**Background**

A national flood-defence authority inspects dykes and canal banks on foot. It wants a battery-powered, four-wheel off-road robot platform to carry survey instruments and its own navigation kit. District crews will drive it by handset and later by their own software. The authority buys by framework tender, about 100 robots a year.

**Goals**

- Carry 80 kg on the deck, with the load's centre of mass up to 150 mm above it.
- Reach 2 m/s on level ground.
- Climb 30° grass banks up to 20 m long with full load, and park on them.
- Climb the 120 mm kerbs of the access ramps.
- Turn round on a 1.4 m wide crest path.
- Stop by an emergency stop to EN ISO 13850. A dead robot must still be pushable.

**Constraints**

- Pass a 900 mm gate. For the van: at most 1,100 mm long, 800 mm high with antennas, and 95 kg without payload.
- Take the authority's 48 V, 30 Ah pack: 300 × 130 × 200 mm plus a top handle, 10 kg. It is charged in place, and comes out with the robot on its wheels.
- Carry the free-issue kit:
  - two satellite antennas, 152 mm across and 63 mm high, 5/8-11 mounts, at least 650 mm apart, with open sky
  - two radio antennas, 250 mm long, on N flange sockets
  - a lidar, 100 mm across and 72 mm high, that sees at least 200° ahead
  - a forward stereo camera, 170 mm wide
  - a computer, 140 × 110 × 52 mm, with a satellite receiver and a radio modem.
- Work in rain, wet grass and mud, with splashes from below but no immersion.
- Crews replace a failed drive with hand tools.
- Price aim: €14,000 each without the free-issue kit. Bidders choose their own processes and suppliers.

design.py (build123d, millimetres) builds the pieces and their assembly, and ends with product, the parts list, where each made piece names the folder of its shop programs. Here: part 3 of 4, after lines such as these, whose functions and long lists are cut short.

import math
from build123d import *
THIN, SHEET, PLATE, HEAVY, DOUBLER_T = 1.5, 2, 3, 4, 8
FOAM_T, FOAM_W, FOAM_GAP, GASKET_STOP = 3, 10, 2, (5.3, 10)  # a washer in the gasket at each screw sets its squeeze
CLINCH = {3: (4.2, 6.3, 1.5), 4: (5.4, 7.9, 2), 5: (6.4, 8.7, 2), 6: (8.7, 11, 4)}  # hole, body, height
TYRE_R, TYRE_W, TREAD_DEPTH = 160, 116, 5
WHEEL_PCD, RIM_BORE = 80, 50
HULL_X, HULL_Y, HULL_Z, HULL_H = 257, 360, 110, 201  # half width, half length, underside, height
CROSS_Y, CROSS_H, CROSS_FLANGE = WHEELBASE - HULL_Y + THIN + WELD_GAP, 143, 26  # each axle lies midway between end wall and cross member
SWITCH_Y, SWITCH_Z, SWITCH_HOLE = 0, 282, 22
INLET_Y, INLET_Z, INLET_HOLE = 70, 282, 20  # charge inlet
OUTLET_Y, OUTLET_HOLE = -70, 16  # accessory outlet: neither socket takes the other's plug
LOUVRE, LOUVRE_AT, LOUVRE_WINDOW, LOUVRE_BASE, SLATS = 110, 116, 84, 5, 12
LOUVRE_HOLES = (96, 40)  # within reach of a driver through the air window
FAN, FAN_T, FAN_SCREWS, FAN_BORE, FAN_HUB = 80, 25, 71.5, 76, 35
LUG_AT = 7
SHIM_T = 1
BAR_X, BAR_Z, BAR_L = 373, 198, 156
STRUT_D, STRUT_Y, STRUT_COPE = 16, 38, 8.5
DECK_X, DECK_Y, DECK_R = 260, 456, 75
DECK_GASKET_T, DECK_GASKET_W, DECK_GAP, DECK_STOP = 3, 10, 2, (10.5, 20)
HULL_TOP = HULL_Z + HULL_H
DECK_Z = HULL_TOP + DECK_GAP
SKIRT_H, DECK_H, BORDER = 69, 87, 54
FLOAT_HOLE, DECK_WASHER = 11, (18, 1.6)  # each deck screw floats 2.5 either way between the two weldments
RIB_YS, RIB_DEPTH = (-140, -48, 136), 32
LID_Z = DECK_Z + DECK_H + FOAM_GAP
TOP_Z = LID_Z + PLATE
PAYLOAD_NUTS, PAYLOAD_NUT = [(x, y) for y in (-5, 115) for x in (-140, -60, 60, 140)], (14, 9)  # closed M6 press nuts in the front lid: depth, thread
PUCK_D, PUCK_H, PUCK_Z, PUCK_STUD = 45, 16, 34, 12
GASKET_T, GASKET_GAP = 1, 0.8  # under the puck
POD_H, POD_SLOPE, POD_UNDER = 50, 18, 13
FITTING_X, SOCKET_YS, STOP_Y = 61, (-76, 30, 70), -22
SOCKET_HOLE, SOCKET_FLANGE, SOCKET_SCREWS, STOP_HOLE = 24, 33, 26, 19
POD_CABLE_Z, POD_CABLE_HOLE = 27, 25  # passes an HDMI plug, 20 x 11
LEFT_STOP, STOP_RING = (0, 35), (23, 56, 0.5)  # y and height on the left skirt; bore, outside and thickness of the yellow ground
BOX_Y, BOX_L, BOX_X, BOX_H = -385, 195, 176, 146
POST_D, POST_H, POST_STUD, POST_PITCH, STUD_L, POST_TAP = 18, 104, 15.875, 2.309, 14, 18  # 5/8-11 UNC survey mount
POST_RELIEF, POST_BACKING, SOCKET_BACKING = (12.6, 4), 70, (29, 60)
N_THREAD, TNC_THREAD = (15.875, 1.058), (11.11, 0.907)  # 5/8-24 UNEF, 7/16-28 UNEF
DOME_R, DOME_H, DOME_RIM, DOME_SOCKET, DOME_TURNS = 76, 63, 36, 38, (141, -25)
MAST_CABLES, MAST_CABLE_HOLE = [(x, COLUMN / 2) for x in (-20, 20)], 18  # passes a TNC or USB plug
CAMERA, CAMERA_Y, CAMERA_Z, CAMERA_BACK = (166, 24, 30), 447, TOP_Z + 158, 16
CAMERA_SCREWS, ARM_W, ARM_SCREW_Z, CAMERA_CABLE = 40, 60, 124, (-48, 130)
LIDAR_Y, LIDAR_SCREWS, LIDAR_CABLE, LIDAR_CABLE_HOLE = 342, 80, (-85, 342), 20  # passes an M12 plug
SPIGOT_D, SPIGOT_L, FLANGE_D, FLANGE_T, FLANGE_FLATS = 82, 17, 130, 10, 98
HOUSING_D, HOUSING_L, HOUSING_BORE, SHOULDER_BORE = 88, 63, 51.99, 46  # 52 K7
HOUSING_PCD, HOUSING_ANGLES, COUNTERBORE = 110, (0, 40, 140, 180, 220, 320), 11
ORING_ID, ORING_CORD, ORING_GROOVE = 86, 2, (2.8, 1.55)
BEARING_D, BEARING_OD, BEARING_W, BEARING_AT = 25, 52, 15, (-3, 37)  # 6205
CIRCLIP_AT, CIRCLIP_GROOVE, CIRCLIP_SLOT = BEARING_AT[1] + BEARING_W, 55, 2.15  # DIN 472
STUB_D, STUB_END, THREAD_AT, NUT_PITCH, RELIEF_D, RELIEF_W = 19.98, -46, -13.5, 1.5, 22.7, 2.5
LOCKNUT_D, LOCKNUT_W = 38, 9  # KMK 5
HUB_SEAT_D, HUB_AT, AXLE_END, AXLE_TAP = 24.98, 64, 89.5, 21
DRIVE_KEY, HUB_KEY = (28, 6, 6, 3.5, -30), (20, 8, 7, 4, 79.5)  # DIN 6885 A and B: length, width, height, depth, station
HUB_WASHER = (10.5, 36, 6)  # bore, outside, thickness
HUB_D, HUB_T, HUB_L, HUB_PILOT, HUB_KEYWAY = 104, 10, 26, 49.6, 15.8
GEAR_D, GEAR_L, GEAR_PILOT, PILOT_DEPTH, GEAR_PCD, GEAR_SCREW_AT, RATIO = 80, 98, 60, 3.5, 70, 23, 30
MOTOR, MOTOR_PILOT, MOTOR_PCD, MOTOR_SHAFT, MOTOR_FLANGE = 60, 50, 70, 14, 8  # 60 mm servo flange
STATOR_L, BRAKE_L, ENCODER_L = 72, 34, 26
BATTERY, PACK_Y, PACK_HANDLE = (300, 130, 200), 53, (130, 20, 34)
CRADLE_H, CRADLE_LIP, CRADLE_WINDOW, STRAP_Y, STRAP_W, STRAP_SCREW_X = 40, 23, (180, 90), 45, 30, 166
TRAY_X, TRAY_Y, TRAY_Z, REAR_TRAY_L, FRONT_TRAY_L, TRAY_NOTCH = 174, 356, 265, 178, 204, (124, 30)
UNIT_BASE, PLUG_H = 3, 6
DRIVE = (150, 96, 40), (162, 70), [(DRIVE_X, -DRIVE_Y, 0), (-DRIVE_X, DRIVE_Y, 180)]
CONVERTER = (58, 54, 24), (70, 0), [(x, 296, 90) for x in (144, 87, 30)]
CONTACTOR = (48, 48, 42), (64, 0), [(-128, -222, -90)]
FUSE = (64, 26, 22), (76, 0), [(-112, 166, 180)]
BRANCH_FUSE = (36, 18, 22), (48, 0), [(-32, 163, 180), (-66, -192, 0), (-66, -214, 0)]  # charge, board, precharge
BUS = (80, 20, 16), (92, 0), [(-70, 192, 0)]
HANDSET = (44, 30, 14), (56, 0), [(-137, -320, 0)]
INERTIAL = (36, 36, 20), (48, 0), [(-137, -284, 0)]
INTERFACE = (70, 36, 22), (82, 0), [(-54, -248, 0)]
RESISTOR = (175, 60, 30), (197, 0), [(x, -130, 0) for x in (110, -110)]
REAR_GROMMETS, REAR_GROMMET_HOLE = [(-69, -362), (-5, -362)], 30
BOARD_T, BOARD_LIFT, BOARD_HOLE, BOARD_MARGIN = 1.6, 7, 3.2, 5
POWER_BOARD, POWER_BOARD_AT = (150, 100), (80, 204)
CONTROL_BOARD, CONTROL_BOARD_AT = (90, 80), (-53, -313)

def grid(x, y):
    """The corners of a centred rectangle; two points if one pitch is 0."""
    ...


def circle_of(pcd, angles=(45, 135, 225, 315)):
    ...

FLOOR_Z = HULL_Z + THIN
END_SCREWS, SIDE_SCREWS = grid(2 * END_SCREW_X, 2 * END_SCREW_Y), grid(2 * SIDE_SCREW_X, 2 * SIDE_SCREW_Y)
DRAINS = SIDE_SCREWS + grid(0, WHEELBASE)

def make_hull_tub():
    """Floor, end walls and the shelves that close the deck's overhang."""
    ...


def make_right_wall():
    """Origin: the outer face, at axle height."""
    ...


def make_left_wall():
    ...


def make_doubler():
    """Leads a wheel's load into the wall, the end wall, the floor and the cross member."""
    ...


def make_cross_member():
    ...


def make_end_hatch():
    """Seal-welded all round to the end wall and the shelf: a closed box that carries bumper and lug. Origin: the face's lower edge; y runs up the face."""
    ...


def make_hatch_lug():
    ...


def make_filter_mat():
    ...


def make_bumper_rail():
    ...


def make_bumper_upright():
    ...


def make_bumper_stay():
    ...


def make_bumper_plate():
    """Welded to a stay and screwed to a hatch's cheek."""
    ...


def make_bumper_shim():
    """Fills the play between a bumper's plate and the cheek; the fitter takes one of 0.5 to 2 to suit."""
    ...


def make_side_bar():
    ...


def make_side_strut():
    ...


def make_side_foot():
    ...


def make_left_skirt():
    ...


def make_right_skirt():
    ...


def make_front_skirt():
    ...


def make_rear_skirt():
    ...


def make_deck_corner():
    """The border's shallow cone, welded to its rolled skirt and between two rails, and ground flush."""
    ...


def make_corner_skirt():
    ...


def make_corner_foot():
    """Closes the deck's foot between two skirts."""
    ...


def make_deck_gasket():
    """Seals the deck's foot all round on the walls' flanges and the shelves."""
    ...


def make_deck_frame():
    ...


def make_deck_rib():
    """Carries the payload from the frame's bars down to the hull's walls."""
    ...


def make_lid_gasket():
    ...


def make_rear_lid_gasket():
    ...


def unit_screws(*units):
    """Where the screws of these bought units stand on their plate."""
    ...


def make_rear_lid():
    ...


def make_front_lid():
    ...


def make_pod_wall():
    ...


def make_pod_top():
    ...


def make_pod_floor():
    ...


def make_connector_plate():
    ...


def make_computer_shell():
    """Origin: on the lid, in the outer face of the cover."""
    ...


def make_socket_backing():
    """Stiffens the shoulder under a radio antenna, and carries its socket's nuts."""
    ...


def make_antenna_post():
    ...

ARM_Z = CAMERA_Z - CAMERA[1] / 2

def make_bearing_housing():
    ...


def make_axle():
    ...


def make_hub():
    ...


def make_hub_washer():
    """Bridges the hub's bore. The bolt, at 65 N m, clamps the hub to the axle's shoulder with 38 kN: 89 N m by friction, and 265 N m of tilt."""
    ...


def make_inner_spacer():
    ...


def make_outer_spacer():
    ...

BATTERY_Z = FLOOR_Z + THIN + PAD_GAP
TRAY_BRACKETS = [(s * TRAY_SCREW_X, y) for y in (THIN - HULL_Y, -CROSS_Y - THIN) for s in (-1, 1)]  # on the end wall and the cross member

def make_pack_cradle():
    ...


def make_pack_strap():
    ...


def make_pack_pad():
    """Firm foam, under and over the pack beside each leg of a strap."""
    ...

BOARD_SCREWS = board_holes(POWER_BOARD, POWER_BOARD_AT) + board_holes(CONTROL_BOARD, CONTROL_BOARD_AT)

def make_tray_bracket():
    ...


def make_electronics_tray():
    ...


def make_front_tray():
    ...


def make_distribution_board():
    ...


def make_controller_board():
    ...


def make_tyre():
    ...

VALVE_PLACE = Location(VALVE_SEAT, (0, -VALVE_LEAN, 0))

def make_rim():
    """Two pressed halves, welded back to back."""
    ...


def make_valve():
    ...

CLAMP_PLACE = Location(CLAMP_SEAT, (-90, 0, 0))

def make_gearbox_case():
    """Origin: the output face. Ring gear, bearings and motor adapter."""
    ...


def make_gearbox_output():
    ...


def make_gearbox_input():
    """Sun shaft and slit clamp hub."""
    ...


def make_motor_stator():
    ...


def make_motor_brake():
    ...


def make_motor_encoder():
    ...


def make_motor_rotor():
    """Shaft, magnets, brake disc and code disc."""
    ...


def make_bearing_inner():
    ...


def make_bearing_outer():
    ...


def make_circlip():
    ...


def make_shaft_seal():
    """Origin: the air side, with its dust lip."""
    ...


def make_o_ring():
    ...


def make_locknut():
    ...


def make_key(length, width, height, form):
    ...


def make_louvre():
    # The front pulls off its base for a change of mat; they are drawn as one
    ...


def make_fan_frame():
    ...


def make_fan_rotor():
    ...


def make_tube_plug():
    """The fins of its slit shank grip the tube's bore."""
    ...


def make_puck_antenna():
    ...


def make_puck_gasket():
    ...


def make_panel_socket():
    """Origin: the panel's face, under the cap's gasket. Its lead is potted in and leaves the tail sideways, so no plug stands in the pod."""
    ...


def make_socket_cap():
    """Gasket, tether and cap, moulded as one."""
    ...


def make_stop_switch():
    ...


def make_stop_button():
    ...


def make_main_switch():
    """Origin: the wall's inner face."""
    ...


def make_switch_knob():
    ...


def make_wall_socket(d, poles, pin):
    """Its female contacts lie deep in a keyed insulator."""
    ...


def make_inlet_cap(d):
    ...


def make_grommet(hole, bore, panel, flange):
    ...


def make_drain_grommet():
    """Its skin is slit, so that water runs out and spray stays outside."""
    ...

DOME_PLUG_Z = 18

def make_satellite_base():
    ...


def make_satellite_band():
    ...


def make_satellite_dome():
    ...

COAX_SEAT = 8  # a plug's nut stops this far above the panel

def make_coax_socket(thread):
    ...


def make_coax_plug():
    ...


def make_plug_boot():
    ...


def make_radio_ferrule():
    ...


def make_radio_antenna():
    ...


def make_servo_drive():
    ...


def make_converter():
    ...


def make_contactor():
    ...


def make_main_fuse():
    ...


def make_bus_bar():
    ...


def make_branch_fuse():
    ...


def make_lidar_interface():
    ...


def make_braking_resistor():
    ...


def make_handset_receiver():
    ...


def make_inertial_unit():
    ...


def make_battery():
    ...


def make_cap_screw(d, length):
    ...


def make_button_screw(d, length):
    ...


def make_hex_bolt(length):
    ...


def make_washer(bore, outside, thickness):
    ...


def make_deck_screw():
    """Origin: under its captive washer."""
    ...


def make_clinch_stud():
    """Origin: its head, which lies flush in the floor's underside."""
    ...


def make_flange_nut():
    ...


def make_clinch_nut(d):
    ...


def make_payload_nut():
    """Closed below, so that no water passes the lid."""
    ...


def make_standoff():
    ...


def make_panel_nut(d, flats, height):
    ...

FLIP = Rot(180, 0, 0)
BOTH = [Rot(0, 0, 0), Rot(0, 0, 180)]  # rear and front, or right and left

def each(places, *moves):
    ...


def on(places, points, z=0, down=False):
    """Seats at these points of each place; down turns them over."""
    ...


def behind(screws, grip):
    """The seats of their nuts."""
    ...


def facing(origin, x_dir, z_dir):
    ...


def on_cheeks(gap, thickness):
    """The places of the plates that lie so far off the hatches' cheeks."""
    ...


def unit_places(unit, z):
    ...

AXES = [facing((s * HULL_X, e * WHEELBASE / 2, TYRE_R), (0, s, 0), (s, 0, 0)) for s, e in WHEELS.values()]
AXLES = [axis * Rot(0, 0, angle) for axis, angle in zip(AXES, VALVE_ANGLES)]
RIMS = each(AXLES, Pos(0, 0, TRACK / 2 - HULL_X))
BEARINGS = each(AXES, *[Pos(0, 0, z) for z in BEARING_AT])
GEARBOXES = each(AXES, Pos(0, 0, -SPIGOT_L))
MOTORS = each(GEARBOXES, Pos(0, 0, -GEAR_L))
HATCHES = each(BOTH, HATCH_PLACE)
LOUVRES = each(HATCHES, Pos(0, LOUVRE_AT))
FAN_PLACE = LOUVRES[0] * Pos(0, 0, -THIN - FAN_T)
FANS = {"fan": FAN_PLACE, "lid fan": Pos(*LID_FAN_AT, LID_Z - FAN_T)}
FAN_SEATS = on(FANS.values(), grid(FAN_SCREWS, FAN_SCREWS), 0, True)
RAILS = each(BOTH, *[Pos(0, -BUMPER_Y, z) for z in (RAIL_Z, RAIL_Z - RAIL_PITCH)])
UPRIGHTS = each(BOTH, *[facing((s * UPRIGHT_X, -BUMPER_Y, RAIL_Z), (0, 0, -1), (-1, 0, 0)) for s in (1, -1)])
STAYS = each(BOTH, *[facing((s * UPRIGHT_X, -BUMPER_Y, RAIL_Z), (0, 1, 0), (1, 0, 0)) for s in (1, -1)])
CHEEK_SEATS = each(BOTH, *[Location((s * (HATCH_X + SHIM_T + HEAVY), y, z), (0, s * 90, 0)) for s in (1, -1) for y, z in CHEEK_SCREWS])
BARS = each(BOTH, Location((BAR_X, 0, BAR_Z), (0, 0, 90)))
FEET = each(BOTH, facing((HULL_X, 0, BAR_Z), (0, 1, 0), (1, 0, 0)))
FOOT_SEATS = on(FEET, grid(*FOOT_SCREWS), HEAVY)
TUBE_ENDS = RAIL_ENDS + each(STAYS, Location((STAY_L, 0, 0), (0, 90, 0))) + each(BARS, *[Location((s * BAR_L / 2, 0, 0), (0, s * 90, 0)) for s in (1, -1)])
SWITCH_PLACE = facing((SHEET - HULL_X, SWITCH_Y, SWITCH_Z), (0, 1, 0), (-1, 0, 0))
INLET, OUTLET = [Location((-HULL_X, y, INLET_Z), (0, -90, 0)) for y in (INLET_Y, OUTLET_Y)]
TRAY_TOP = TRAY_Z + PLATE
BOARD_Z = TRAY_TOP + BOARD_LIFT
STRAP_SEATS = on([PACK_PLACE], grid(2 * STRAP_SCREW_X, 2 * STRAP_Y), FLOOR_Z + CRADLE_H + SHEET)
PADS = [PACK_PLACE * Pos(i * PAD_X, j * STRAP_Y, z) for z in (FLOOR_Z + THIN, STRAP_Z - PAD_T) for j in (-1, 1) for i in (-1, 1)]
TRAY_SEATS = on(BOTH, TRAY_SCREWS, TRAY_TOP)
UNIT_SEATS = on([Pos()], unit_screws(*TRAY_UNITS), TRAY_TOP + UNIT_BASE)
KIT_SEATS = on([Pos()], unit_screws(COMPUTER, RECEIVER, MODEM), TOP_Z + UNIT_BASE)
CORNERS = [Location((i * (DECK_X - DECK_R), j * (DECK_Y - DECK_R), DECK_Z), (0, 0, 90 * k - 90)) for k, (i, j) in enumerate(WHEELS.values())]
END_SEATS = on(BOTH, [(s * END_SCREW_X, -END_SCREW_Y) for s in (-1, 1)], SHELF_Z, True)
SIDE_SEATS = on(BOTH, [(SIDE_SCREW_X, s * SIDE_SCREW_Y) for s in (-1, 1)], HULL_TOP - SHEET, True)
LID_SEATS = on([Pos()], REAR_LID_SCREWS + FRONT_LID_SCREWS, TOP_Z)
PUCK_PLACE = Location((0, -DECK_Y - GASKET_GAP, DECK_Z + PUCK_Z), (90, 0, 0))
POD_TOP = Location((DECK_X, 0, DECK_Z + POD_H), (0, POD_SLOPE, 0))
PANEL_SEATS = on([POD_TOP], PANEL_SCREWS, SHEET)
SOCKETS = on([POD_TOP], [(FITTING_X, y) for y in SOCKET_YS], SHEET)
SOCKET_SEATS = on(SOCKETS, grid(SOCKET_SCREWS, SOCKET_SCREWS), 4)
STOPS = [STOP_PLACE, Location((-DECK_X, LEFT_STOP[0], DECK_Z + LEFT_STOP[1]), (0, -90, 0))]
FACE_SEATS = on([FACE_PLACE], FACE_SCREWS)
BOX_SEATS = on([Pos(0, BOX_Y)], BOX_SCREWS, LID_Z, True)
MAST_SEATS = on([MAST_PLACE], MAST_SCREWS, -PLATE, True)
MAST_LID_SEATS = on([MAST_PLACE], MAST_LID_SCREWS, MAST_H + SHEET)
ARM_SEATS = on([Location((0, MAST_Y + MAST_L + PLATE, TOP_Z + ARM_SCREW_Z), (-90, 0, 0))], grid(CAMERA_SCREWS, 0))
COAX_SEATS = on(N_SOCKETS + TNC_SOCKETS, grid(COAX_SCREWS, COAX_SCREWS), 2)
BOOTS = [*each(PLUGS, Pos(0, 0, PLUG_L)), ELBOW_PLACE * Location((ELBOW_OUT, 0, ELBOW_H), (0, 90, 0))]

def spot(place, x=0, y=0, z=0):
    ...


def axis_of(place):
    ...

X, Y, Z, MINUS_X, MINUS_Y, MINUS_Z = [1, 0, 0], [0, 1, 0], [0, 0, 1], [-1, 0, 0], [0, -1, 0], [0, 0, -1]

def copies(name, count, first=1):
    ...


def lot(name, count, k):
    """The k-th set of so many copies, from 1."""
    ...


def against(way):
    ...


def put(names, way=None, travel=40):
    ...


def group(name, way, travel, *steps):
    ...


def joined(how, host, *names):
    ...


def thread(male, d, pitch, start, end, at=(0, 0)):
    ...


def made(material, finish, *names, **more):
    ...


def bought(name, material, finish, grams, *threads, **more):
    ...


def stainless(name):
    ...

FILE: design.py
def pieces():
    black, satin, grey = "#1b1b1d paint", "#2b2a2d paint", "#7c8698 paint"
    wheel = "tubeless turf wheel 13 x 5.00-6, 4 ply, on a four-bolt steel rim, 135 kg"
    gearbox = "planetary gearbox 80 mm, two stages, 30:1, keyed hollow output 20, 110 N m"
    motor = "brushless servo motor 60 mm, 48 V 400 W 10 A, 1.27 N m at 3000 rpm, 3.8 N m peak, 4000 rpm at most, with 24 V spring brake of 2 N m and 2500-line encoder"
    fan, stop = "axial fan 80 x 80 x 25 with solid corner posts, 24 V 2.4 W, 64 m3/h", "latching emergency stop button 19 mm, 2 NC, 60 V 3 A, IP65"
    socket, switch = "sealed flange socket 24 mm with tethered cap and potted side-entry lead (HDMI, RJ45 or USB), IP67", "battery main switch 60 V 100 A"
    dome, radio = "multi-band satellite survey antenna 152 x 63, 5/8-11 mount, TNC", "fibreglass radio antenna 20 x 250, N plug"
    inlet = "sealed round power socket with M20 x 1 body and push-on cap, 2 touch-proof female contacts, 60 V 25 A"
    outlet = "sealed round socket with M16 x 1 body and push-on cap, 5 touch-proof female contacts, 30 V 10 A"
    camera, lead = "stereo depth camera 170 mm, USB 5 V 2 W", "TNC crimp plug with boot"
    return {
        **made("structural steel S355", black, "Hull tub", "Right wall", "Left wall", "Doubler", "Cross member", "End hatch", "Pack cradle", "Pack strap", "Tray bracket"),
        **made("mild steel S235", black, "Hatch lug", "Bumper plate", "Bumper shim", "Side foot"),
        **made("mild steel S235", satin, "Bumper rail", "Bumper upright", "Bumper stay", "Side bar", "Side strut"),
        **made("aluminium 5052-H32", grey, "Left skirt", "Right skirt", "Front skirt", "Rear skirt", "Deck corner", "Corner skirt", "Corner foot", "Deck frame", "Deck rib", "Rear lid", "Front lid", "Pod wall", "Pod top", "Pod floor"),
        **made("aluminium 5052-H32", satin, "Connector plate", "Computer shell", "Shell front", "Shell frame", "Post backing", "Socket backing", "Face cover", "Mast shell", "Mast front", "Mast frame", "Mast foot", "Mast lid", "Mast backing", "Camera arm"),
        **made("aluminium 5052-H32", "aluminium", "Electronics tray", "Front tray"),
        **made("aluminium 6061-T6", black, "Antenna post", threads=[thread(True, POST_STUD, POST_PITCH, POST_H + POST_RELIEF[1], POST_H + STUD_L), thread(False, 8, 1.25, 0, POST_TAP)]),
        **made("aluminium 6061-T6", black, "Bearing housing"),
        **made("aluminium 6061-T6", "aluminium", "Outer spacer"),
        **made("alloy steel 42CrMo4", "blackened steel", "Axle"),
        **made("alloy steel 42CrMo4", "zinc steel", "Hub washer"),  # from quenched and tempered bar, like the axle
        **made("steel C45", "zinc steel", "Hub"),
        **made("mild steel S235", "blackened steel", "Inner spacer"),
        **made("foam", "black foam", "Deck gasket", "Lid gasket", "Rear lid gasket", "Filter mat", "Pack pad"),
        **made("FR4", "green plastic", "Distribution board", "Controller board"),
        "Tyre": bought(wheel, "rubber NR", "black rubber", 1650),
        "Rim": bought(wheel, "steel", "#c9ccd6 paint", 1100),
        "Valve stem": bought(wheel, "rubber EPDM", "black rubber", 8),
        "Gearbox case": bought(gearbox, "steel and aluminium", "dark grey paint", 1350, *[thread(False, 6, 1, 0, -13, p) for p in circle_of(GEAR_PCD)],
                               *[thread(False, 5, 0.8, -GEAR_L, 11 - GEAR_L, p) for p in circle_of(MOTOR_PCD)]),
        "Gearbox output": bought(gearbox, "hardened steel", "steel", 450),
        "Gearbox input": bought(gearbox, "hardened steel", "steel", 120,
                                {"male": False, "d": 4, "pitch": 0.7, "from": list(spot(CLAMP_PLACE, z=-4.75)), "to": list(spot(CLAMP_PLACE, z=-13))}),
        "Motor stator": bought(motor, "aluminium, steel and copper", "black paint", 720),
        "Motor rotor": bought(motor, "steel", "steel", 300),
        "Motor brake": bought(motor, "steel", "grey paint", 300),
        "Motor encoder": bought(motor, "aluminium", "black plastic", 80),
        "Bearing inner ring": {"bought": "BEARING 6205"},  # 2RS; balls, cage and seals are drawn as part of the outer ring
        "Bearing outer ring": {"bought": "BEARING 6205"},
        "Circlip": bought("bore circlip DIN 472 52 x 2, groove 55 x 2.15", "spring steel", "blackened spring steel", 9, flexible=True),
        "Shaft seal": bought("rotary shaft seal 35 x 52 x 7, type AS, nbr", "rubber NBR", "black rubber", 18),
        "O-ring": {"bought": f"ORING {ORING_ID}x{ORING_CORD}"},
        "Locknut": bought("bearing locknut with locking insert KMK 5, M25 x 1.5, 38 x 9", "steel", "steel", 35, thread(False, BEARING_D, NUT_PITCH, 0, -LOCKNUT_W)),
        "Drive key": bought("parallel key DIN6885 A 6 x 6 x 28, steel C45", "steel C45", "bright steel", 7.5),
        "Hub key": bought("parallel key DIN6885 B 8 x 7 x 20, steel C45", "steel C45", "bright steel", 8.8),
        "Louvre": bought("louvred filter grille 110 x 110 with a pull-off front and M4 inserts", "ASA", "#e4e4e0 plastic", 50, *[thread(False, 4, 0.7, 0, LOUVRE_BASE, p) for p in grid(*LOUVRE_HOLES)]),
        "Fan frame": bought(fan, "PBT-GF30", "black plastic", 48),
        "Fan rotor": bought(fan, "PBT-GF30", "dark grey plastic", 30),
        "Tube plug": bought("ribbed tube end plug for tube dia. 21 x 1.5", "LDPE", "#2b2a2d plastic", 1.5, flexible=True),
        "Puck antenna": bought("puck antenna 45 mm, 2.4 GHz, M12 stud", "ASA", "black plastic", 35, thread(True, PUCK_STUD, 1, 0, -12)),
        "Puck gasket": bought("rubber sealing washer 44 x 12 x 1", "rubber EPDM", "black rubber", 1.6),
        "Panel socket": bought(socket, "zinc", "chrome", 45),
        "Socket cap": bought(socket, "silicone", "#1560e8 plastic", 5),
        "Stop switch": bought(stop, "stainless steel 304", "stainless steel", 25, thread(True, STOP_HOLE, 1, 0, -12)),
        "Stop button": bought(stop, "aluminium", "#9c1c1c paint", 15),
        "Stop ring": bought("self-adhesive yellow ring 56 x 23 x 0.5 for an emergency stop button", "PVC", "yellow plastic", 1.4),
        "Main switch": bought(switch, "PA6-GF30", "black plastic", 90, thread(True, SWITCH_HOLE, 1, 0, 10)),
        "Switch knob": bought(switch, "PA6-GF30", "red plastic", 6),
        "Inlet cap": bought(inlet, "silicone", "black rubber", 2),
        "Wall socket": bought(inlet, "zinc", "chrome", 20, thread(True, INLET_HOLE, 1, 0, -10)),
        "Accessory cap": bought(outlet, "silicone", "black rubber", 1.5),
        "Accessory socket": bought(outlet, "zinc", "chrome", 14, thread(True, OUTLET_HOLE, 1, 0, -10)),
        "Large grommet": bought("rubber grommet for a 30 mm hole, 30 x 24, 3 mm panel", "rubber", "black rubber", 3),
        "Pod grommet": bought("rubber grommet for a 25 mm hole, 25 x 19, 2 mm panel", "rubber", "black rubber", 3, flexible=True),
        "Drain grommet": bought("rubber grommet, blind, for a 20 mm hole, 20 x 15, 1.5 mm panel", "rubber", "black rubber", 1.6),
        "Small grommet": bought("split rubber grommet for a 20 mm hole, 20 x 5, 3 mm panel", "rubber", "black rubber", 3),
        "Foot grommet": bought("split rubber grommet for an 18 mm hole, 18 x 12, 6 mm panel", "rubber", "black rubber", 2),
        "Mast grommet": bought("split rubber grommet for an 18 mm hole, 18 x 4, 1.5 mm panel", "rubber", "black rubber", 2),
        "Satellite base": bought(dome, "aluminium", black, 300, thread(False, POST_STUD, POST_PITCH, 0, STUD_L + 2), thread(True, *TNC_THREAD, DOME_PLUG_Z, DOME_PLUG_Z - 7, (DOME_SOCKET, 0))),
        "Satellite band": bought(dome, "ASA", "#9aa2a6 plastic", 14),
        "Satellite dome": bought(dome, "ASA", "white plastic", 40),
        "Radio antenna": bought(radio, "glass fibre", "#8792ad paint", 50),
        "Radio ferrule": bought(radio, "aluminium", "chrome", 70, thread(False, *N_THREAD, 0, 8)),
        "N socket": bought("N flange socket 25.4 mm, 50 ohm", "brass", "chrome", 35, thread(True, *N_THREAD, COAX_SEAT, COAX_SEAT + 7)),
        "TNC socket": bought("TNC flange socket 25.4 mm, 50 ohm", "brass", "chrome", 26, thread(True, *TNC_THREAD, COAX_SEAT, COAX_SEAT + 7)),
        "Coax plug": bought(lead, "brass", "chrome", 13, thread(False, *TNC_THREAD, 0, 8)),
        "Coax elbow": bought("TNC elbow crimp plug", "brass", "chrome", 30, thread(False, *TNC_THREAD, 0, 8)),
        "Plug boot": bought(lead, "PVC", "black plastic", 0.3),
        "Stereo camera": bought(camera, "aluminium", "#3a3a40 plastic", 90, *[
            {"male": False, "d": 4, "pitch": 0.7, "from": [x, CAMERA[1] / 2, CAMERA_BACK / 2], "to": [x, CAMERA[1] / 2 - 8, CAMERA_BACK / 2]} for x, _ in grid(CAMERA_SCREWS, 0)]),
        "Camera bezel": bought(camera, "aluminium", "aluminium", 60),
        "Lidar": bought("16-line lidar 100 x 72, 12 V 8 W, one M12 lead for supply and network", "aluminium", "dark grey paint", 700, *[thread(False, 5, 0.8, 0, 10, p) for p in grid(LIDAR_SCREWS, 0)]),
        "Lidar interface": bought("lidar interface box: 12 V inlet, RJ45 and M12", "ABS", "black plastic", 70),
        "Battery": bought("lithium battery pack 48 V 30 Ah with 100 A protection board, thermistors, CAN and a carrying handle", "lithium cells in a case", "#27509b plastic", 10000),
        "Servo drive": bought("dual servo drive 48 V, 2 x 15 A, 2 x 35 A peak, CAN, 20 A chopper, set to 55 V, with thermal switch input, brake outputs with a 24 V forced-release input", "aluminium", satin, 600),
        "Converter 5 V": bought("DC converter 48 V to 5 V 5 A", "aluminium", "aluminium", 130),
        "Converter 12 V": bought("DC converter 48 V to 12 V 8 A", "aluminium", "aluminium", 130),
        "Converter 24 V": bought("DC converter 48 V to 24 V 5 A", "aluminium", "aluminium", 130),
        "Contactor": bought("sealed DC contactor 100 A, coil 48 V 4 W", "PA6-GF30", "black plastic", 190),
        "Main fuse": bought("bolt-down fuse 60 A 58 V in a covered holder", "PA6-GF30", "black plastic", 60),
        "Bus bar": bought("covered minus bus bar 100 A, four studs", "PA6-GF30", "black plastic", 70),
        **{f"{name} fuse": bought(f"blade fuse {amps} A 58 V in a covered holder with two studs", "PA6-GF30", "black plastic", 25) for name, amps in (("Charge", 15), ("Board", 10), ("Precharge", 2))},
        "Braking resistor": bought("aluminium-clad braking resistor 3.3 ohm, 300 W continuous, with thermal switch that opens at 120 C, 215 x 60 x 30", "aluminium", "aluminium", 650),
        "Handset receiver": bought("handset receiver 2.4 GHz, 5 V, serial bus", "ABS", "black plastic", 20),
        "Inertial unit": bought("six-axis inertial unit 5 V, serial", "aluminium", "red paint", 50),  # the two satellite antennas give the heading
        "Computer": bought("fanless computer 12 V 25 W with HDMI, network, USB and RS232", "aluminium", "dark grey paint", 850),
        "Satellite receiver": bought("dual-antenna satellite receiver, USB 5 V 2 W", "aluminium", "aluminium", 120),
        "Radio modem": bought("two-antenna radio modem, USB 5 V 4 W", "aluminium", "aluminium", 100),
        "Housing screw": stainless("ISO4762 M8x20"),
        "Gearbox screw": {"bought": "ISO4762 M6x50 10.9", "finish": "zinc steel"},  # zinc flake, at 10 N m: they hold the gearbox against the wheel's torque, so nothing soft lies under their heads
        "Motor screw": {"bought": "ISO4762 M5x16"},
        "Clamp screw": {"bought": "ISO4762 M4x10"},
        "Wheel bolt": {"bought": "ISO4017 M10x16"},
        "Hub bolt": {"bought": "ISO4017 M10x25 10.9"},
        "Gasket stop": bought("spacer washer 5.3 x 10 x 2", "stainless steel 304", "stainless steel", 0.9),
        "Deck stop": stainless("ISO7089 M10"),
        "Deck screw": bought("socket cap screw M6 x 16 with captive 18 mm washer, ISO 10644", "stainless steel 304", "stainless steel", 8.5, thread(True, 6, 1, 0, DECK_WASHER[1] - 16)),
        "Clinch stud": {"bought": "STUD M5x12"},
        "Flange nut": bought("serrated flange nut M5, DIN 6923", "steel", "zinc steel", 1.8, thread(False, 5, 0.8, 0, 5)),
        "Cap screw M6": stainless("ISO4762 M6x12"),
        "Post screw": stainless("ISO4762 M8x20"),
        "Lid screw": stainless("ISO7380 M5x12"),
        "Button screw M5": stainless("ISO7380 M5x10"),
        "Button screw M4": stainless("ISO7380 M4x8"),
        "Louvre screw": stainless("ISO7380 M4x6"),
        "Unit screw": {"bought": "ISO4762 M4x10"},
        "Fan screw": {"bought": "ISO4762 M4x30"},
        "Cap screw M3": stainless("ISO4762 M3x8"),
        **{f"Clinch nut M{d}": {"bought": f"CLINCH M{d}"} for d in CLINCH},
        "Standoff": {"bought": "STANDOFF M3x10"},
        "Payload nut": bought("blind clinch nut M6 with closed end, for 3 mm sheet", "steel", "zinc steel", 8.7, thread(False, 6, 1, -0.9, PAYLOAD_NUT[1])),
        "Puck nut": bought("hex lock nut M12x1, 15 across flats, 2.5 high", "brass", "nickel", 2, thread(False, PUCK_STUD, 1, 0, 2.5)),
        "Stop nut": bought("hex lock nut M19x1, 22 across flats, 2.5 high", "brass", "nickel", 3, thread(False, STOP_HOLE, 1, 0, 2.5)),
        "Switch nut": bought("hex lock nut M22x1, 26 across flats, 2.5 high", "brass", "nickel", 4, thread(False, SWITCH_HOLE, 1, 0, 2.5)),
        "Socket nut": bought("hex lock nut M20x1, 23 across flats, 3 high", "brass", "nickel", 4, thread(False, INLET_HOLE, 1, 0, 3)),
        "Accessory nut": bought("hex lock nut M16x1, 19 across flats, 3 high", "brass", "nickel", 3, thread(False, OUTLET_HOLE, 1, 0, 3)),
    }


# Every screw and bolt goes in with medium-strength thread locker, which also seals those that pass a gasket; it isn't listed as a join
# The gearbox screws' heads are sealed on their bare, milled seats with anaerobic flange sealant, which isn't drawn
# Both housings, their covers, the louvres, the connector plate and the flange sockets are bedded on a film of non-setting sealant, which isn't drawn
# Screwed joints into clinch nuts: screw, thread, seats, grip, and the copies that hold the nuts, in equal shares
SCREWED = {
    "cheek": ("Cap screw M6", 6, CHEEK_SEATS, HEAVY + SHIM_T + THIN, copies("End hatch", 2)),
    "foot": ("Cap screw M6", 6, FOOT_SEATS, HEAVY + SHEET, ["Right wall-1", "Left wall-1"]),
    "strap": ("Cap screw M6", 6, STRAP_SEATS, SHEET + THIN, ["Pack cradle-1"]),
    "deck ends": ("Deck screw", 6, END_SEATS, THIN + DECK_GAP + SHEET, ["Rear skirt-1", "Front skirt-1"]),
    "deck sides": ("Deck screw", 6, SIDE_SEATS, 2 * SHEET + DECK_GAP, ["Right skirt-1", "Left skirt-1"]),
    "tray": ("Button screw M5", 5, TRAY_SEATS, PLATE + THIN, copies("Tray bracket", 8)),
    "rear lid": ("Lid screw", 5, LID_SEATS[:4], 2 * PLATE + FOAM_GAP, ["Deck frame-1"]),
    "front lid": ("Lid screw", 5, LID_SEATS[4:], 2 * PLATE + FOAM_GAP, ["Deck frame-1"]),
    "face": ("Button screw M5", 5, FACE_SEATS, 2 * THIN, ["Shell frame-1"]),
    "box": ("Button screw M5", 5, BOX_SEATS, PLATE + THIN, ["Computer shell-1"]),
    "mast": ("Button screw M5", 5, MAST_SEATS, 2 * PLATE, ["Mast foot-1"]),
    "lidar": ("Button screw M5", None, on([Pos(0, LIDAR_Y)], grid(LIDAR_SCREWS, 0), LID_Z, True), 0, []),
    "panel": ("Button screw M4", 4, PANEL_SEATS, 2 * SHEET, ["Pod top-1"]),
    "mast lid": ("Button screw M4", 4, MAST_LID_SEATS, SHEET + PLATE, ["Mast frame-1"]),
    "arm": ("Button screw M4", 4, ARM_SEATS, PLATE + THIN, ["Mast front-1"]),
    "camera": ("Button screw M4", None, on([Pos(0, CAMERA_Y + CAMERA_BACK / 2)], grid(CAMERA_SCREWS, 0), ARM_Z - PLATE, True), 0, []),
    "rear units": ("Unit screw", 4, [at for at in UNIT_SEATS if at.position.Y < 0], UNIT_BASE + PLATE, ["Electronics tray-1"]),
    "front units": ("Unit screw", 4, [at for at in UNIT_SEATS if at.position.Y > 0], UNIT_BASE + PLATE, ["Front tray-1"]),
    "kit": ("Unit screw", 4, KIT_SEATS, UNIT_BASE + PLATE, ["Rear lid-1"]),
    "fan": ("Fan screw", 4, FAN_SEATS[:4], FAN_T + THIN, ["End hatch-1"]),
    "lid fan": ("Fan screw", 4, FAN_SEATS[4:], FAN_T + PLATE, ["Rear lid-1"]),
    "sockets": ("Cap screw M3", 3, SOCKET_SEATS, 4 + SHEET, ["Connector plate-1"]),
    "radio coax": ("Cap screw M3", 3, COAX_SEATS[:8], 2 + THIN + PLATE, copies("Socket backing", 2)),
    "box coax": ("Cap screw M3", 3, COAX_SEATS[8:12], 2 + THIN, ["Computer shell-1"]),
    "mast coax": ("Cap screw M3", 3, COAX_SEATS[12:], 2 + SHEET, ["Mast lid-1"]),
    "front board": ("Cap screw M3", None, on([Pos()], BOARD_SCREWS[:4], BOARD_Z + BOARD_T), 0, []),
    "rear board": ("Cap screw M3", None, on([Pos()], BOARD_SCREWS[4:], BOARD_Z + BOARD_T), 0, []),
}
SEATS, SCREWS, NUTS = {}, {}, {}  # every seat of a fastener; the copies in each screwed joint
for where, (screw, size, seats, grip, _) in SCREWED.items():
    SCREWS[where] = copies(screw, len(seats), len(SEATS.setdefault(screw, [])) + 1)
    SEATS[screw] += seats
    if size:
        NUTS[where] = copies(f"Clinch nut M{size}", len(seats), len(SEATS.setdefault(size, [])) + 1)
        SEATS[size] += behind(seats, grip)


def fasten(where, start=0, stop=None, travel=14):
    return put(SCREWS[where][start:stop], axis_of(SCREWED[where][2][start]), travel)


def clinch(where, start=0, stop=None):
    return put(NUTS[where][start:stop], against(axis_of(SCREWED[where][2][start])), 8)


def nutted(name, way, travel, *nuts):
    """A piece that gets its clinch nuts on the press before it is welded in."""
    return group(f"{name.lower()} with nuts", way, travel, put(name), *nuts)


def joins():
    # Clinch nuts, studs and standoffs are pressed until the sheet flows into their undercut
    out = [[nut, hosts[k * len(hosts) // len(seats)], "press"] for where, (_, size, seats, _, hosts) in SCREWED.items() if size for k, nut in enumerate(NUTS[where])]
    # MIG on the steel, TIG on the aluminium; the deck's seams are ground flush
    out += joined("weld", "Hull tub-1", "Right wall-1", "Left wall-1", *copies("Cross member", 2), *copies("Doubler", 4), *copies("End hatch", 2), "Pack cradle-1")
    out += joined("press", "Hull tub-1", *copies("Clinch stud", 4))
    for k, wall in enumerate(("Right wall-1", "Left wall-1"), 1):
        out += joined("weld", wall, *lot("Doubler", 2, k), *copies("Cross member", 2)) + joined("weld", f"Cross member-{k}", f"Doubler-{k}", f"Doubler-{5 - k}")
        out += joined("weld", f"Side bar-{k}", *lot("Side strut", 2, k)) + joined("weld", f"Side foot-{k}", *lot("Side strut", 2, k))
        out += joined("weld", f"Bumper rail-{2 * k - 1}", *lot("Bumper upright", 2, k), *lot("Bumper stay", 2, k)) + joined("weld", f"Bumper rail-{2 * k}", *lot("Bumper upright", 2, k))
        out += [[f"Bumper plate-{n}", f"Bumper stay-{n}", "weld"] for n in (2 * k - 1, 2 * k)] + joined("weld", f"End hatch-{k}", f"Hatch lug-{k}")
        out += joined("weld", "Hull tub-1", *lot("Tray bracket", 2, 2 * k - 1)) + joined("weld", f"Cross member-{k}", *lot("Tray bracket", 2, 2 * k))
        out += joined("glue", f"Pack strap-{k}", *lot("Pack pad", 2, k + 2))
    tubes = sorted(2 * copies("Bumper rail", 4)) + copies("Bumper stay", 4) + sorted(2 * copies("Side bar", 2))
    out += [[f"Tube plug-{k}", tube, "press"] for k, tube in enumerate(tubes, 1)]
    skirts = ["Rear skirt-1", "Right skirt-1", "Front skirt-1", "Left skirt-1"]
    out += joined("weld", "Deck frame-1", *skirts, *copies("Deck corner", 4), *copies("Deck rib", len(RIB_YS)))
    for k in range(4):
        out += joined("weld", f"Deck corner-{k + 1}", skirts[k], skirts[(k + 1) % 4], f"Corner skirt-{k + 1}")
        out += joined("weld", f"Corner skirt-{k + 1}", skirts[k], skirts[(k + 1) % 4], f"Corner foot-{k + 1}")
    for rib in copies("Deck rib", len(RIB_YS)):
        out += joined("weld", rib, *skirts[1::2])
    out += joined("weld", "Right skirt-1", "Pod wall-1", "Pod top-1", "Pod floor-1") + joined("weld", "Pod wall-1", "Pod top-1", "Pod floor-1")
    out += joined("weld", "Computer shell-1", "Shell front-1", "Shell frame-1", "Post backing-1", *copies("Socket backing", 2))
    out += joined("weld", "Mast shell-1", "Mast front-1", "Mast frame-1", "Mast foot-1") + joined("weld", "Mast lid-1", "Mast backing-1")
    out += joined("press", "Front tray-1", *lot("Standoff", 4, 1)) + joined("press", "Electronics tray-1", *lot("Standoff", 4, 2)) + joined("glue", "Pack cradle-1", *copies("Pack pad", 4))
    out += joined("glue", "Hull tub-1", "Deck gasket-1") + joined("glue", "Deck frame-1", "Lid gasket-1", "Rear lid gasket-1")  # all foam is self-adhesive, but for the filter mats
    out += joined("glue", "Coax elbow-1", "Plug boot-4")  # adhesive-lined shrink sleeve
    out += joined("glue", "Connector plate-1", "Stop ring-1") + joined("glue", "Left skirt-1", "Stop ring-2")
    out += joined("press", "Front lid-1", *copies("Payload nut", len(PAYLOAD_NUTS)))
    out += joined("snap", "Rear lid-1", *copies("Large grommet", 2)) + joined("snap", "Front lid-1", "Small grommet-1", *copies("Foot grommet", 2))
    out += joined("snap", "Right skirt-1", *copies("Pod grommet", 4)) + joined("snap", "Mast front-1", "Mast grommet-1") + joined("snap", "Hull tub-1", *copies("Drain grommet", len(DRAINS)))
    for k in range(1, 5):
        out += joined("press", f"Bearing housing-{k}", *lot("Bearing outer ring", 2, k), f"Shaft seal-{k}")
        out += joined("press", f"Axle-{k}", *lot("Bearing inner ring", 2, k)) + joined("clamp", f"Motor rotor-{k}", f"Gearbox input-{k}")
    return out


def order():
    # The cross members are laid in loose, and are pushed against the doublers when the walls are in
    steps = [put("Hull tub-1"), put(copies("Clinch stud", 4), MINUS_Z), *nutted("Pack cradle-1", Z, 220, clinch("strap")), put(copies("Cross member", 2), Z, 220)]
    for k in range(8):
        steps += nutted(f"Tray bracket-{k + 1}", Z, 100, clinch("tray", k, k + 1))
    for k, (wall, way, end) in enumerate((("Right wall-1", X, MINUS_Y), ("Left wall-1", MINUS_X, Y)), 1):
        steps += group(f"wall {k}", way, 60, put(wall), put(lot("Doubler", 2, k), against(way)), clinch("foot", 4 * k - 4, 4 * k))
        steps += group(f"hatch {k}", end, 110, put(f"End hatch-{k}"), clinch("cheek", 8 * k - 8, 8 * k - 4), clinch("cheek", 8 * k - 4, 8 * k), *([clinch("fan")] if k == 1 else []),
                       put(f"Hatch lug-{k}", axis_of(HATCHES[k - 1])))

    # The fan and the louvres are screwed on from inside, through the air windows
    steps += [{"put": ["Fan frame-1", "Fan rotor-1"], "path": [[-110 * v for v in axis_of(FAN_PLACE)], [0, 0, 120]]}, fasten("fan", travel=110)]
    for k, face in enumerate(map(axis_of, HATCHES), 1):
        steps += [put(f"Filter mat-{k}", face), put(f"Louvre-{k}", face), put(lot("Louvre screw", 4, k), against(face), 110)]

    for k, axis in enumerate(AXES, 1):  # a drive unit is built on the bench and slides in through the wall
        way = axis_of(axis)
        key_way = axis_of(AXLES[k - 1] * Rot(0, 90, 0))
        bearing = lambda n: put([f"Bearing outer ring-{n}", f"Bearing inner ring-{n}"], way, 80)
        steps += group(
            f"drive {k}", way, 270, put(f"Bearing housing-{k}"), bearing(2 * k - 1), put([f"Outer spacer-{k}", f"Inner spacer-{k}"], way, 80), bearing(2 * k),
            put(f"Circlip-{k}", way), put(f"Shaft seal-{k}", way), put(f"Axle-{k}", way, 120), put(f"Locknut-{k}", against(way), 50), put(f"Hub key-{k}", key_way, 70),
            {"put": [f"Drive key-{k}"], "path": [[8 * v for v in key_way], [-50 * v for v in way]]},
            put([f"Gearbox {part}-{k}" for part in ("case", "output", "input")], against(way), 50), put(lot("Gearbox screw", 4, k), way, 100),
            put([f"Motor {part}-{k}" for part in ("stator", "rotor", "brake", "encoder")], against(way), 50), put(lot("Motor screw", 4, k), against(way), 150),
            put(f"Clamp screw-{k}", Z, 60), put(f"O-ring-{k}", against(way), 260))
        steps += [put(lot("Housing screw", 6, k), way, 100), put(f"Hub-{k}", way), put(f"Hub washer-{k}", way), put(f"Hub bolt-{k}", way)]

    for k, side in enumerate((X, MINUS_X), 1):
        steps += group(f"side bar {k}", side, 120, put(f"Side foot-{k}"), put(lot("Side strut", 2, k), side), put(f"Side bar-{k}", side),
                       *[put(f"Tube plug-{i + 1}", axis_of(TUBE_ENDS[i]), 30) for i in (10 + 2 * k, 11 + 2 * k)])
        steps += [fasten("foot", 4 * k - 4, 4 * k)]

    steps += [{"put": ["Main switch-1", "Switch knob-1"], "path": [[60, 0, 0], [0, 0, 100]]}, put("Switch nut-1", MINUS_X),
              put(["Wall socket-1", "Inlet cap-1"], MINUS_X), put(["Accessory socket-1", "Accessory cap-1"], MINUS_X), put(["Socket nut-1", "Accessory nut-1"], X),
              put(copies("Braking resistor", 2), Z, 220), put(copies("Flange nut", 4), Z, 220), put("Deck gasket-1", Z), put(copies("Deck stop", 8), Z)]

    panel = axis_of(POD_TOP)
    steps += group(
        "deck", Z, 100, put("Deck frame-1"), clinch("rear lid"), clinch("front lid"), put(copies("Deck rib", len(RIB_YS)), MINUS_Z),
        *nutted("Right skirt-1", X, 70, clinch("deck sides", 0, 2)), *nutted("Left skirt-1", MINUS_X, 70, clinch("deck sides", 2)),
        *nutted("Rear skirt-1", MINUS_Y, 70, clinch("deck ends", 0, 2)), *nutted("Front skirt-1", Y, 70, clinch("deck ends", 2)),
        put(copies("Deck corner", 4), Z), put(copies("Corner skirt", 4), MINUS_Z, 100), put(copies("Corner foot", 4), MINUS_Z),
        put("Pod wall-1", X), put("Pod floor-1", MINUS_Z), *nutted("Pod top-1", Z, 80, clinch("panel")),
        put(copies("Pod grommet", 4), MINUS_X), put("Puck gasket-1", MINUS_Y), put("Puck antenna-1", MINUS_Y), put("Puck nut-1", Y),
        put("Stop ring-2", MINUS_X), put(["Stop switch-2", "Stop button-2"], MINUS_X), put("Stop nut-2", X))
    steps += [fasten("deck ends", travel=220), fasten("deck sides", travel=220), put(copies("Drain grommet", len(DRAINS)), MINUS_Z)]  # the side screws go up through the drain holes

    for k, way in enumerate((MINUS_Y, Y), 1):
        plugs = [*range(4 * k - 4, 4 * k), 6 + 2 * k, 7 + 2 * k]
        steps += group(f"bumper {k}", way, 110, put(f"Bumper rail-{2 * k - 1}"), put(lot("Bumper upright", 2, k), MINUS_Z), put(f"Bumper rail-{2 * k}", MINUS_Z),
                       put(lot("Bumper stay", 2, k), against(way), 60), put(lot("Bumper plate", 2, k), against(way), 70),
                       *[put(f"Tube plug-{i + 1}", axis_of(TUBE_ENDS[i]), 30) for i in plugs])
        steps += [put(lot("Bumper shim", 2, k), MINUS_Z, 200), fasten("cheek", 8 * k - 8, 8 * k - 4), fasten("cheek", 8 * k - 4, 8 * k)]

    # Both trays are built on the bench; they and the pack go in from above, through the deck's windows
    trays = {"front": ("Front tray-1", "Distribution board-1", "Servo drive-2", "Converter 5 V-1", "Converter 12 V-1", "Converter 24 V-1", "Main fuse-1", "Charge fuse-1", "Bus bar-1"),
             "rear": ("Electronics tray-1", "Controller board-1", "Servo drive-1", "Contactor-1", "Board fuse-1", "Precharge fuse-1", "Handset receiver-1", "Inertial unit-1", "Lidar interface-1")}
    for k, (end, (plate, board, *units)) in enumerate(trays.items(), 1):
        steps += group(f"{end} tray", Z, 160, put(plate), clinch(f"{end} units"), put(lot("Standoff", 4, k), MINUS_Z), put(units, Z), fasten(f"{end} units"), put(board, Z, 60), fasten(f"{end} board"))
    steps += [fasten("tray", travel=160), put(copies("Pack pad", 4), Z, 300), put("Battery-1", Z, 300)]
    for k in (1, 2):
        steps += group(f"strap {k}", Z, 300, put(f"Pack strap-{k}"), put(lot("Pack pad", 2, k + 2), MINUS_Z, 180))
    steps += [fasten("strap", travel=300)]

    steps += group("panel", panel, 80, put("Connector plate-1"), clinch("sockets"), *[put([f"Panel socket-{k}", f"Socket cap-{k}"], panel) for k in (1, 2, 3)], fasten("sockets"),
                   put("Stop ring-1", panel), put(["Stop switch-1", "Stop button-1"], panel), put("Stop nut-1", against(panel)))
    steps += [fasten("panel"), put(["Lid gasket-1", "Rear lid gasket-1"], Z), put(copies("Gasket stop", len(LID_SEATS)), Z)]

    steps += group(
        "rear lid", Z, 60, put("Rear lid-1"), clinch("kit"), clinch("lid fan"), put(["Fan frame-2", "Fan rotor-2"], MINUS_Z), fasten("lid fan", travel=32),
        put(copies("Large grommet", 2), Z), put(["Computer-1", "Satellite receiver-1", "Radio modem-1"], Z), fasten("kit"),
        *group("computer housing", Z, 80, put("Computer shell-1"), clinch("box"), clinch("box coax"), put("Post backing-1", MINUS_Z, 170),
               *[step for k in (1, 2) for step in nutted(f"Socket backing-{k}", Y, 130, clinch("radio coax", 4 * k - 4, 4 * k))],
               *nutted("Shell frame-1", MINUS_Y, 40, clinch("face")), put("Shell front-1", Y),
               put([*copies("N socket", 2), "TNC socket-1", "Antenna post-1"], Z, 110), fasten("radio coax"), fasten("box coax"), put("Post screw-1", MINUS_Z, 170)),
        fasten("box"), put("Face cover-1", MINUS_Y), fasten("face"))
    steps += [fasten("rear lid")]
    steps += group(
        "front lid", Z, 200, put("Front lid-1"), put(copies("Payload nut", len(PAYLOAD_NUTS)), MINUS_Z), put("Small grommet-1", Z), put("Lidar-1", Z), fasten("lidar"),
        *group("sensor housing", Z, 90, put("Mast shell-1"), *nutted("Mast foot-1", MINUS_Z, 40, clinch("mast")), *nutted("Mast front-1", Y, 130, clinch("arm")),
               *nutted("Mast frame-1", Z, 40, clinch("mast lid")), put("Mast grommet-1", Y), put("Camera arm-1", Y), fasten("arm"), put(["Stereo camera-1", "Camera bezel-1"], Z), fasten("camera")),
        fasten("mast"), put(copies("Foot grommet", 2), Z, 170),
        *group("mast lid", Z, 40, put("Mast lid-1"), clinch("mast coax"), put("Mast backing-1", MINUS_Z),
               put(["TNC socket-2", "Antenna post-2"], Z), fasten("mast coax"), put("Post screw-2", MINUS_Z)), fasten("mast lid"))
    steps += [fasten("front lid")]

    for k, axis in enumerate(AXES, 1):
        steps += [put([f"Rim-{k}", f"Tyre-{k}", f"Valve stem-{k}"], axis_of(axis), 130), put(lot("Wheel bolt", 4, k), axis_of(axis), 80)]
    steps += [put(["Coax plug-3", "Plug boot-3"], Z, 100), put("Coax elbow-1", Z, 100), put("Plug boot-4", axis_of(BOOTS[3]), 15)]
    for k in (1, 2):
        steps += [put([f"Satellite {part}-{k}" for part in ("base", "band", "dome")], Z), put([f"Radio ferrule-{k}", f"Radio antenna-{k}"], Z), put([f"Coax plug-{k}", f"Plug boot-{k}"], MINUS_Z, 20)]
    return steps


if __name__ == "__main__":
    doubler, cross_member, hatch, lug = make_doubler(), make_cross_member(), make_end_hatch(), make_hatch_lug()
    mat, louvre, fan_frame, fan_rotor, tray_bracket = make_filter_mat(), make_louvre(), make_fan_frame(), make_fan_rotor(), make_tray_bracket()
    rail, upright, stay, bumper_plate, shim = make_bumper_rail(), make_bumper_upright(), make_bumper_stay(), make_bumper_plate(), make_bumper_shim()
    side_bar, strut, foot, tube_plug, corner, rib = make_side_bar(), make_side_strut(), make_side_foot(), make_tube_plug(), make_deck_corner(), make_deck_rib()
    housing, axle, hub, inner_spacer, outer_spacer = make_bearing_housing(), make_axle(), make_hub(), make_inner_spacer(), make_outer_spacer()
    inner_ring, outer_ring, circlip, seal, o_ring, locknut = make_bearing_inner(), make_bearing_outer(), make_circlip(), make_shaft_seal(), make_o_ring(), make_locknut()
    drive_key, hub_key, tyre, rim, valve = make_key(*DRIVE_KEY[:3], "A"), make_key(*HUB_KEY[:3], "B"), make_tyre(), make_rim(), make_valve()
    gear_case, gear_output, gear_input = make_gearbox_case(), make_gearbox_output(), make_gearbox_input()
    stator, rotor, brake, encoder = make_motor_stator(), make_motor_rotor(), make_motor_brake(), make_motor_encoder()
    strap, pack_pad, drive, converter, standoff = make_pack_strap(), make_pack_pad(), make_servo_drive(), make_converter(), make_standoff()
    socket, socket_cap, branch_fuse, resistor, drain_grommet = make_panel_socket(), make_socket_cap(), make_branch_fuse(), make_braking_resistor(), make_drain_grommet()
    large_grommet, pod_grommet, foot_grommet = make_grommet(REAR_GROMMET_HOLE, 24, PLATE, 34), make_grommet(POD_CABLE_HOLE, 19, SHEET, 29), make_grommet(MAST_CABLE_HOLE, 12, 2 * PLATE, 20)
    post, dome_base, dome_band, dome = make_antenna_post(), make_satellite_base(), make_satellite_band(), make_satellite_dome()
    n_socket, tnc_socket, plug, boot = make_coax_socket(N_THREAD[0]), make_coax_socket(TNC_THREAD[0]), make_coax_plug(), make_plug_boot()
    ferrule, radio, corner_skirt = make_radio_ferrule(), make_radio_antenna(), make_corner_skirt()
    wheel_bolt, hub_bolt, hub_washer = make_hex_bolt(16), make_hex_bolt(25), make_hub_washer()
    cap = {size: make_cap_screw(*size) for size in ((3, 8), (4, 10), (4, 30), (5, 16), (6, 12), (6, 50), (8, 20))}
    button = {size: make_button_screw(*size) for size in ((4, 6), (4, 8), (5, 10), (5, 12))}
    nut = {d: make_clinch_nut(d) for d in CLINCH}
    gasket_stop, clinch_stud, flange_nut = make_washer(*GASKET_STOP, FOAM_GAP), make_clinch_stud(), make_flange_nut()

    corner_foot, socket_backing, deck_screw, deck_stop = make_corner_foot(), make_socket_backing(), make_deck_screw(), make_washer(*DECK_STOP, DECK_GAP)
    stop_ring, stop_switch, stop_button, stop_nut = make_washer(*STOP_RING), make_stop_switch(), make_stop_button(), make_panel_nut(STOP_HOLE, 22, 2.5)
    payload_nut = make_payload_nut()

    assembly = Compound(children=[
        Location((0, 0, HULL_Z)) * make_hull_tub(),  # Hull tub-1
        Location((HULL_X, 0, TYRE_R)) * make_right_wall(),  # Right wall-1
        Location((-HULL_X, 0, TYRE_R), (0, 0, 180)) * make_left_wall(),  # Left wall-1
        *[at * doubler for at in each(AXES, Pos(0, 0, -SHEET - DOUBLER_T))],  # Doubler
        *[at * cross_member for at in each(BOTH, Pos(0, -CROSS_Y, FLOOR_Z))],  # Cross member
        *[at * hatch for at in HATCHES],  # End hatch
        *[at * lug for at in each(HATCHES, facing((-PLATE / 2, LUG_AT, 0), Y, X))],  # Hatch lug
        *[at * tray_bracket for at in on(BOTH, TRAY_BRACKETS, TRAY_Z)],  # Tray bracket
        *[at * drain_grommet for at in on([Pos()], DRAINS, HULL_Z, True)],  # Drain grommet
        *[at * mat for at in LOUVRES],  # Filter mat
        *[at * louvre for at in LOUVRES],  # Louvre
        *[at * fan_frame for at in FANS.values()],  # Fan frame
        *[at * fan_rotor for at in FANS.values()],  # Fan rotor
        *[at * rail for at in RAILS],  # Bumper rail
        *[at * upright for at in UPRIGHTS],  # Bumper upright
        *[at * stay for at in STAYS],  # Bumper stay
        *[at * bumper_plate for at in on_cheeks(SHIM_T, HEAVY)],  # Bumper plate
        *[at * shim for at in on_cheeks(0, SHIM_T)],  # Bumper shim
        *[at * side_bar for at in BARS],  # Side bar
        *[at * strut for at in each(BOTH, *[facing((BAR_X, s * STRUT_Y, BAR_Z), MINUS_X, Y) for s in (-1, 1)])],  # Side strut
        *[at * foot for at in FEET],  # Side foot
        *[at * tube_plug for at in TUBE_ENDS],  # Tube plug

        *[at * housing for at in AXES],  # Bearing housing
        *[at * outer_ring for at in BEARINGS],  # Bearing outer ring
        *[at * inner_ring for at in BEARINGS],  # Bearing inner ring
        *[at * outer_spacer for at in each(BEARINGS[::2], Pos(0, 0, BEARING_W))],  # Outer spacer
        *[at * inner_spacer for at in each(BEARINGS[::2], Pos(0, 0, BEARING_W))],  # Inner spacer
        *[at * circlip for at in each(AXES, Pos(0, 0, CIRCLIP_AT))],  # Circlip
        *[at * seal for at in each(AXES, Pos(0, 0, HOUSING_L) * FLIP)],  # Shaft seal
        *[at * o_ring for at in each(AXES, Pos(0, 0, ORING_GROOVE[1] / 2))],  # O-ring
        *[at * axle for at in AXLES],  # Axle
        *[at * locknut for at in each(AXLES, Pos(0, 0, BEARING_AT[0]))],  # Locknut
        *[at * drive_key for at in each(AXLES, facing((round(STUB_D) / 2 - DRIVE_KEY[3], 0, DRIVE_KEY[4]), Z, X))],  # Drive key
        *[at * hub_key for at in each(AXLES, facing((BEARING_D / 2 - HUB_KEY[3], 0, HUB_KEY[4]), Z, X))],  # Hub key
        *[at * hub for at in each(AXLES, Pos(0, 0, HUB_AT))],  # Hub
        *[at * hub_washer for at in each(AXLES, Pos(0, 0, HUB_AT + HUB_L))],  # Hub washer
        *[at * hub_bolt for at in each(AXLES, Pos(0, 0, HUB_AT + HUB_L + HUB_WASHER[2]))],  # Hub bolt
        *[at * rim for at in RIMS],  # Rim
        *[at * tyre for at in RIMS],  # Tyre
        *[at * valve for at in each(RIMS, VALVE_PLACE)],  # Valve stem
        *[at * wheel_bolt for at in on(RIMS, circle_of(WHEEL_PCD), SHEET)],  # Wheel bolt
        *[at * gear_case for at in GEARBOXES],  # Gearbox case
        *[at * gear_output for at in each(AXLES, Pos(0, 0, -SPIGOT_L))],  # Gearbox output
        *[at * gear_input for at in GEARBOXES],  # Gearbox input
        *[at * stator for at in MOTORS],  # Motor stator
        *[at * rotor for at in MOTORS],  # Motor rotor
        *[at * brake for at in each(MOTORS, Pos(0, 0, -STATOR_L))],  # Motor brake
        *[at * encoder for at in each(MOTORS, Pos(0, 0, -STATOR_L - BRAKE_L))],  # Motor encoder
        *[at * cap[8, 20] for at in on(AXES, circle_of(HOUSING_PCD, HOUSING_ANGLES), FLANGE_T)],  # Housing screw
        *[at * cap[6, 50] for at in on(AXES, circle_of(GEAR_PCD), GEAR_SCREW_AT)],  # Gearbox screw
        *[at * cap[5, 16] for at in on(MOTORS, circle_of(MOTOR_PCD), -MOTOR_FLANGE, True)],  # Motor screw
        *[at * cap[4, 10] for at in each(GEARBOXES, CLAMP_PLACE)],  # Clamp screw

        Location((0, PACK_Y, FLOOR_Z)) * make_pack_cradle(),  # Pack cradle-1
        Location((0, PACK_Y, BATTERY_Z)) * make_battery(),  # Battery-1
        *[Location((0, PACK_Y + s * STRAP_Y, FLOOR_Z + CRADLE_H)) * strap for s in (-1, 1)],  # Pack strap
        *[at * pack_pad for at in PADS],  # Pack pad
        SWITCH_PLACE * make_main_switch(),  # Main switch-1
        SWITCH_PLACE * make_switch_knob(),  # Switch knob-1
        SWITCH_PLACE * Pos(0, 0, SHEET) * make_panel_nut(SWITCH_HOLE, 26, 2.5),  # Switch nut-1
        INLET * make_wall_socket(INLET_HOLE, 2, 3),  # Wall socket-1
        INLET * make_inlet_cap(INLET_HOLE),  # Inlet cap-1
        behind([INLET], SHEET)[0] * make_panel_nut(INLET_HOLE, 23, 3),  # Socket nut-1
        OUTLET * make_wall_socket(OUTLET_HOLE, 5, 1.5),  # Accessory socket-1
        OUTLET * make_inlet_cap(OUTLET_HOLE),  # Accessory cap-1
        behind([OUTLET], SHEET)[0] * make_panel_nut(OUTLET_HOLE, 19, 3),  # Accessory nut-1
        Location((0, 0, TRAY_Z)) * make_electronics_tray(),  # Electronics tray-1
        Location((0, 0, TRAY_Z), (0, 0, 180)) * make_front_tray(),  # Front tray-1
        *[at * drive for at in unit_places(DRIVE, TRAY_TOP)],  # Servo drive
        unit_places(CONVERTER, TRAY_TOP)[0] * converter,  # Converter 5 V-1
        unit_places(CONVERTER, TRAY_TOP)[1] * converter,  # Converter 12 V-1
        unit_places(CONVERTER, TRAY_TOP)[2] * converter,  # Converter 24 V-1
        unit_places(CONTACTOR, TRAY_TOP)[0] * make_contactor(),  # Contactor-1
        unit_places(FUSE, TRAY_TOP)[0] * make_main_fuse(),  # Main fuse-1
        unit_places(BUS, TRAY_TOP)[0] * make_bus_bar(),  # Bus bar-1
        unit_places(BRANCH_FUSE, TRAY_TOP)[0] * branch_fuse,  # Charge fuse-1
        unit_places(BRANCH_FUSE, TRAY_TOP)[1] * branch_fuse,  # Board fuse-1
        unit_places(BRANCH_FUSE, TRAY_TOP)[2] * branch_fuse,  # Precharge fuse-1
        *[at * resistor for at in unit_places(RESISTOR, FLOOR_Z)],  # Braking resistor
        *[at * clinch_stud for at in on([Pos()], unit_screws(RESISTOR), HULL_Z)],  # Clinch stud
        *[at * flange_nut for at in on([Pos()], unit_screws(RESISTOR), FLOOR_Z + UNIT_BASE)],  # Flange nut
        unit_places(INTERFACE, TRAY_TOP)[0] * make_lidar_interface(),  # Lidar interface-1
        unit_places(HANDSET, TRAY_TOP)[0] * make_handset_receiver(),  # Handset receiver-1
        unit_places(INERTIAL, TRAY_TOP)[0] * make_inertial_unit(),  # Inertial unit-1
        *[Location((x, y, TRAY_Z)) * standoff for x, y in BOARD_SCREWS],  # Standoff
        Location((*POWER_BOARD_AT, BOARD_Z)) * make_distribution_board(),  # Distribution board-1
        Location((*CONTROL_BOARD_AT, BOARD_Z)) * make_controller_board(),  # Controller board-1

        Location((0, 0, DECK_Z + DECK_H - PLATE)) * make_deck_frame(),  # Deck frame-1
        *[Location((0, y + PLATE / 2, DECK_Z), (90, 0, 0)) * rib for y in RIB_YS],  # Deck rib
        Location((DECK_X, 0, DECK_Z)) * make_right_skirt(),  # Right skirt-1
        Location((-DECK_X, 0, DECK_Z), (0, 0, 180)) * make_left_skirt(),  # Left skirt-1
        Location((0, -DECK_Y, DECK_Z), (0, 0, -90)) * make_rear_skirt(),  # Rear skirt-1
        Location((0, DECK_Y, DECK_Z), (0, 0, 90)) * make_front_skirt(),  # Front skirt-1
        *[at * corner for at in CORNERS],  # Deck corner
        *[at * corner_skirt for at in CORNERS],  # Corner skirt
        *[at * corner_foot for at in CORNERS],  # Corner foot
        PUCK_PLACE * make_puck_antenna(),  # Puck antenna-1
        PUCK_PLACE * make_puck_gasket(),  # Puck gasket-1
        behind([PUCK_PLACE], GASKET_GAP + SHEET)[0] * make_panel_nut(PUCK_STUD, 15, 2.5),  # Puck nut-1
        Location((0, 0, DECK_Z + DECK_H)) * make_lid_gasket(),  # Lid gasket-1
        Location((0, 0, DECK_Z + DECK_H)) * make_rear_lid_gasket(),  # Rear lid gasket-1
        *[at * gasket_stop for at in behind(LID_SEATS, PLATE)],  # Gasket stop
        Location((0, 0, HULL_TOP)) * make_deck_gasket(),  # Deck gasket-1
        *[at * deck_stop for at in on([Pos()], END_SCREWS + SIDE_SCREWS, HULL_TOP)],  # Deck stop
        Location((0, 0, LID_Z)) * make_rear_lid(),  # Rear lid-1
        Location((0, 0, LID_Z)) * make_front_lid(),  # Front lid-1
        *[at * payload_nut for at in on([Pos()], PAYLOAD_NUTS, LID_Z, True)],  # Payload nut
        Location((DECK_X, 0, DECK_Z)) * make_pod_wall(),  # Pod wall-1
        Location((DECK_X, 0, DECK_Z + 3 * SHEET), (0, POD_UNDER, 0)) * make_pod_floor(),  # Pod floor-1
        POD_TOP * make_pod_top(),  # Pod top-1
        POD_TOP * make_connector_plate(),  # Connector plate-1
        *[Location((DECK_X, y, DECK_Z + POD_CABLE_Z), (0, 90, 0)) * pod_grommet for y in (*SOCKET_YS, STOP_Y)],  # Pod grommet
        *[at * socket for at in SOCKETS],  # Panel socket
        *[at * socket_cap for at in SOCKETS],  # Socket cap
        *[at * stop_ring for at in STOPS],  # Stop ring
        *[at * stop_switch for at in STOPS],  # Stop switch
        *[at * stop_button for at in STOPS],  # Stop button
        *[at * stop_nut for at in behind(STOPS, SHEET)],  # Stop nut

        Location((0, BOX_Y, TOP_Z)) * make_computer_shell(),  # Computer shell-1
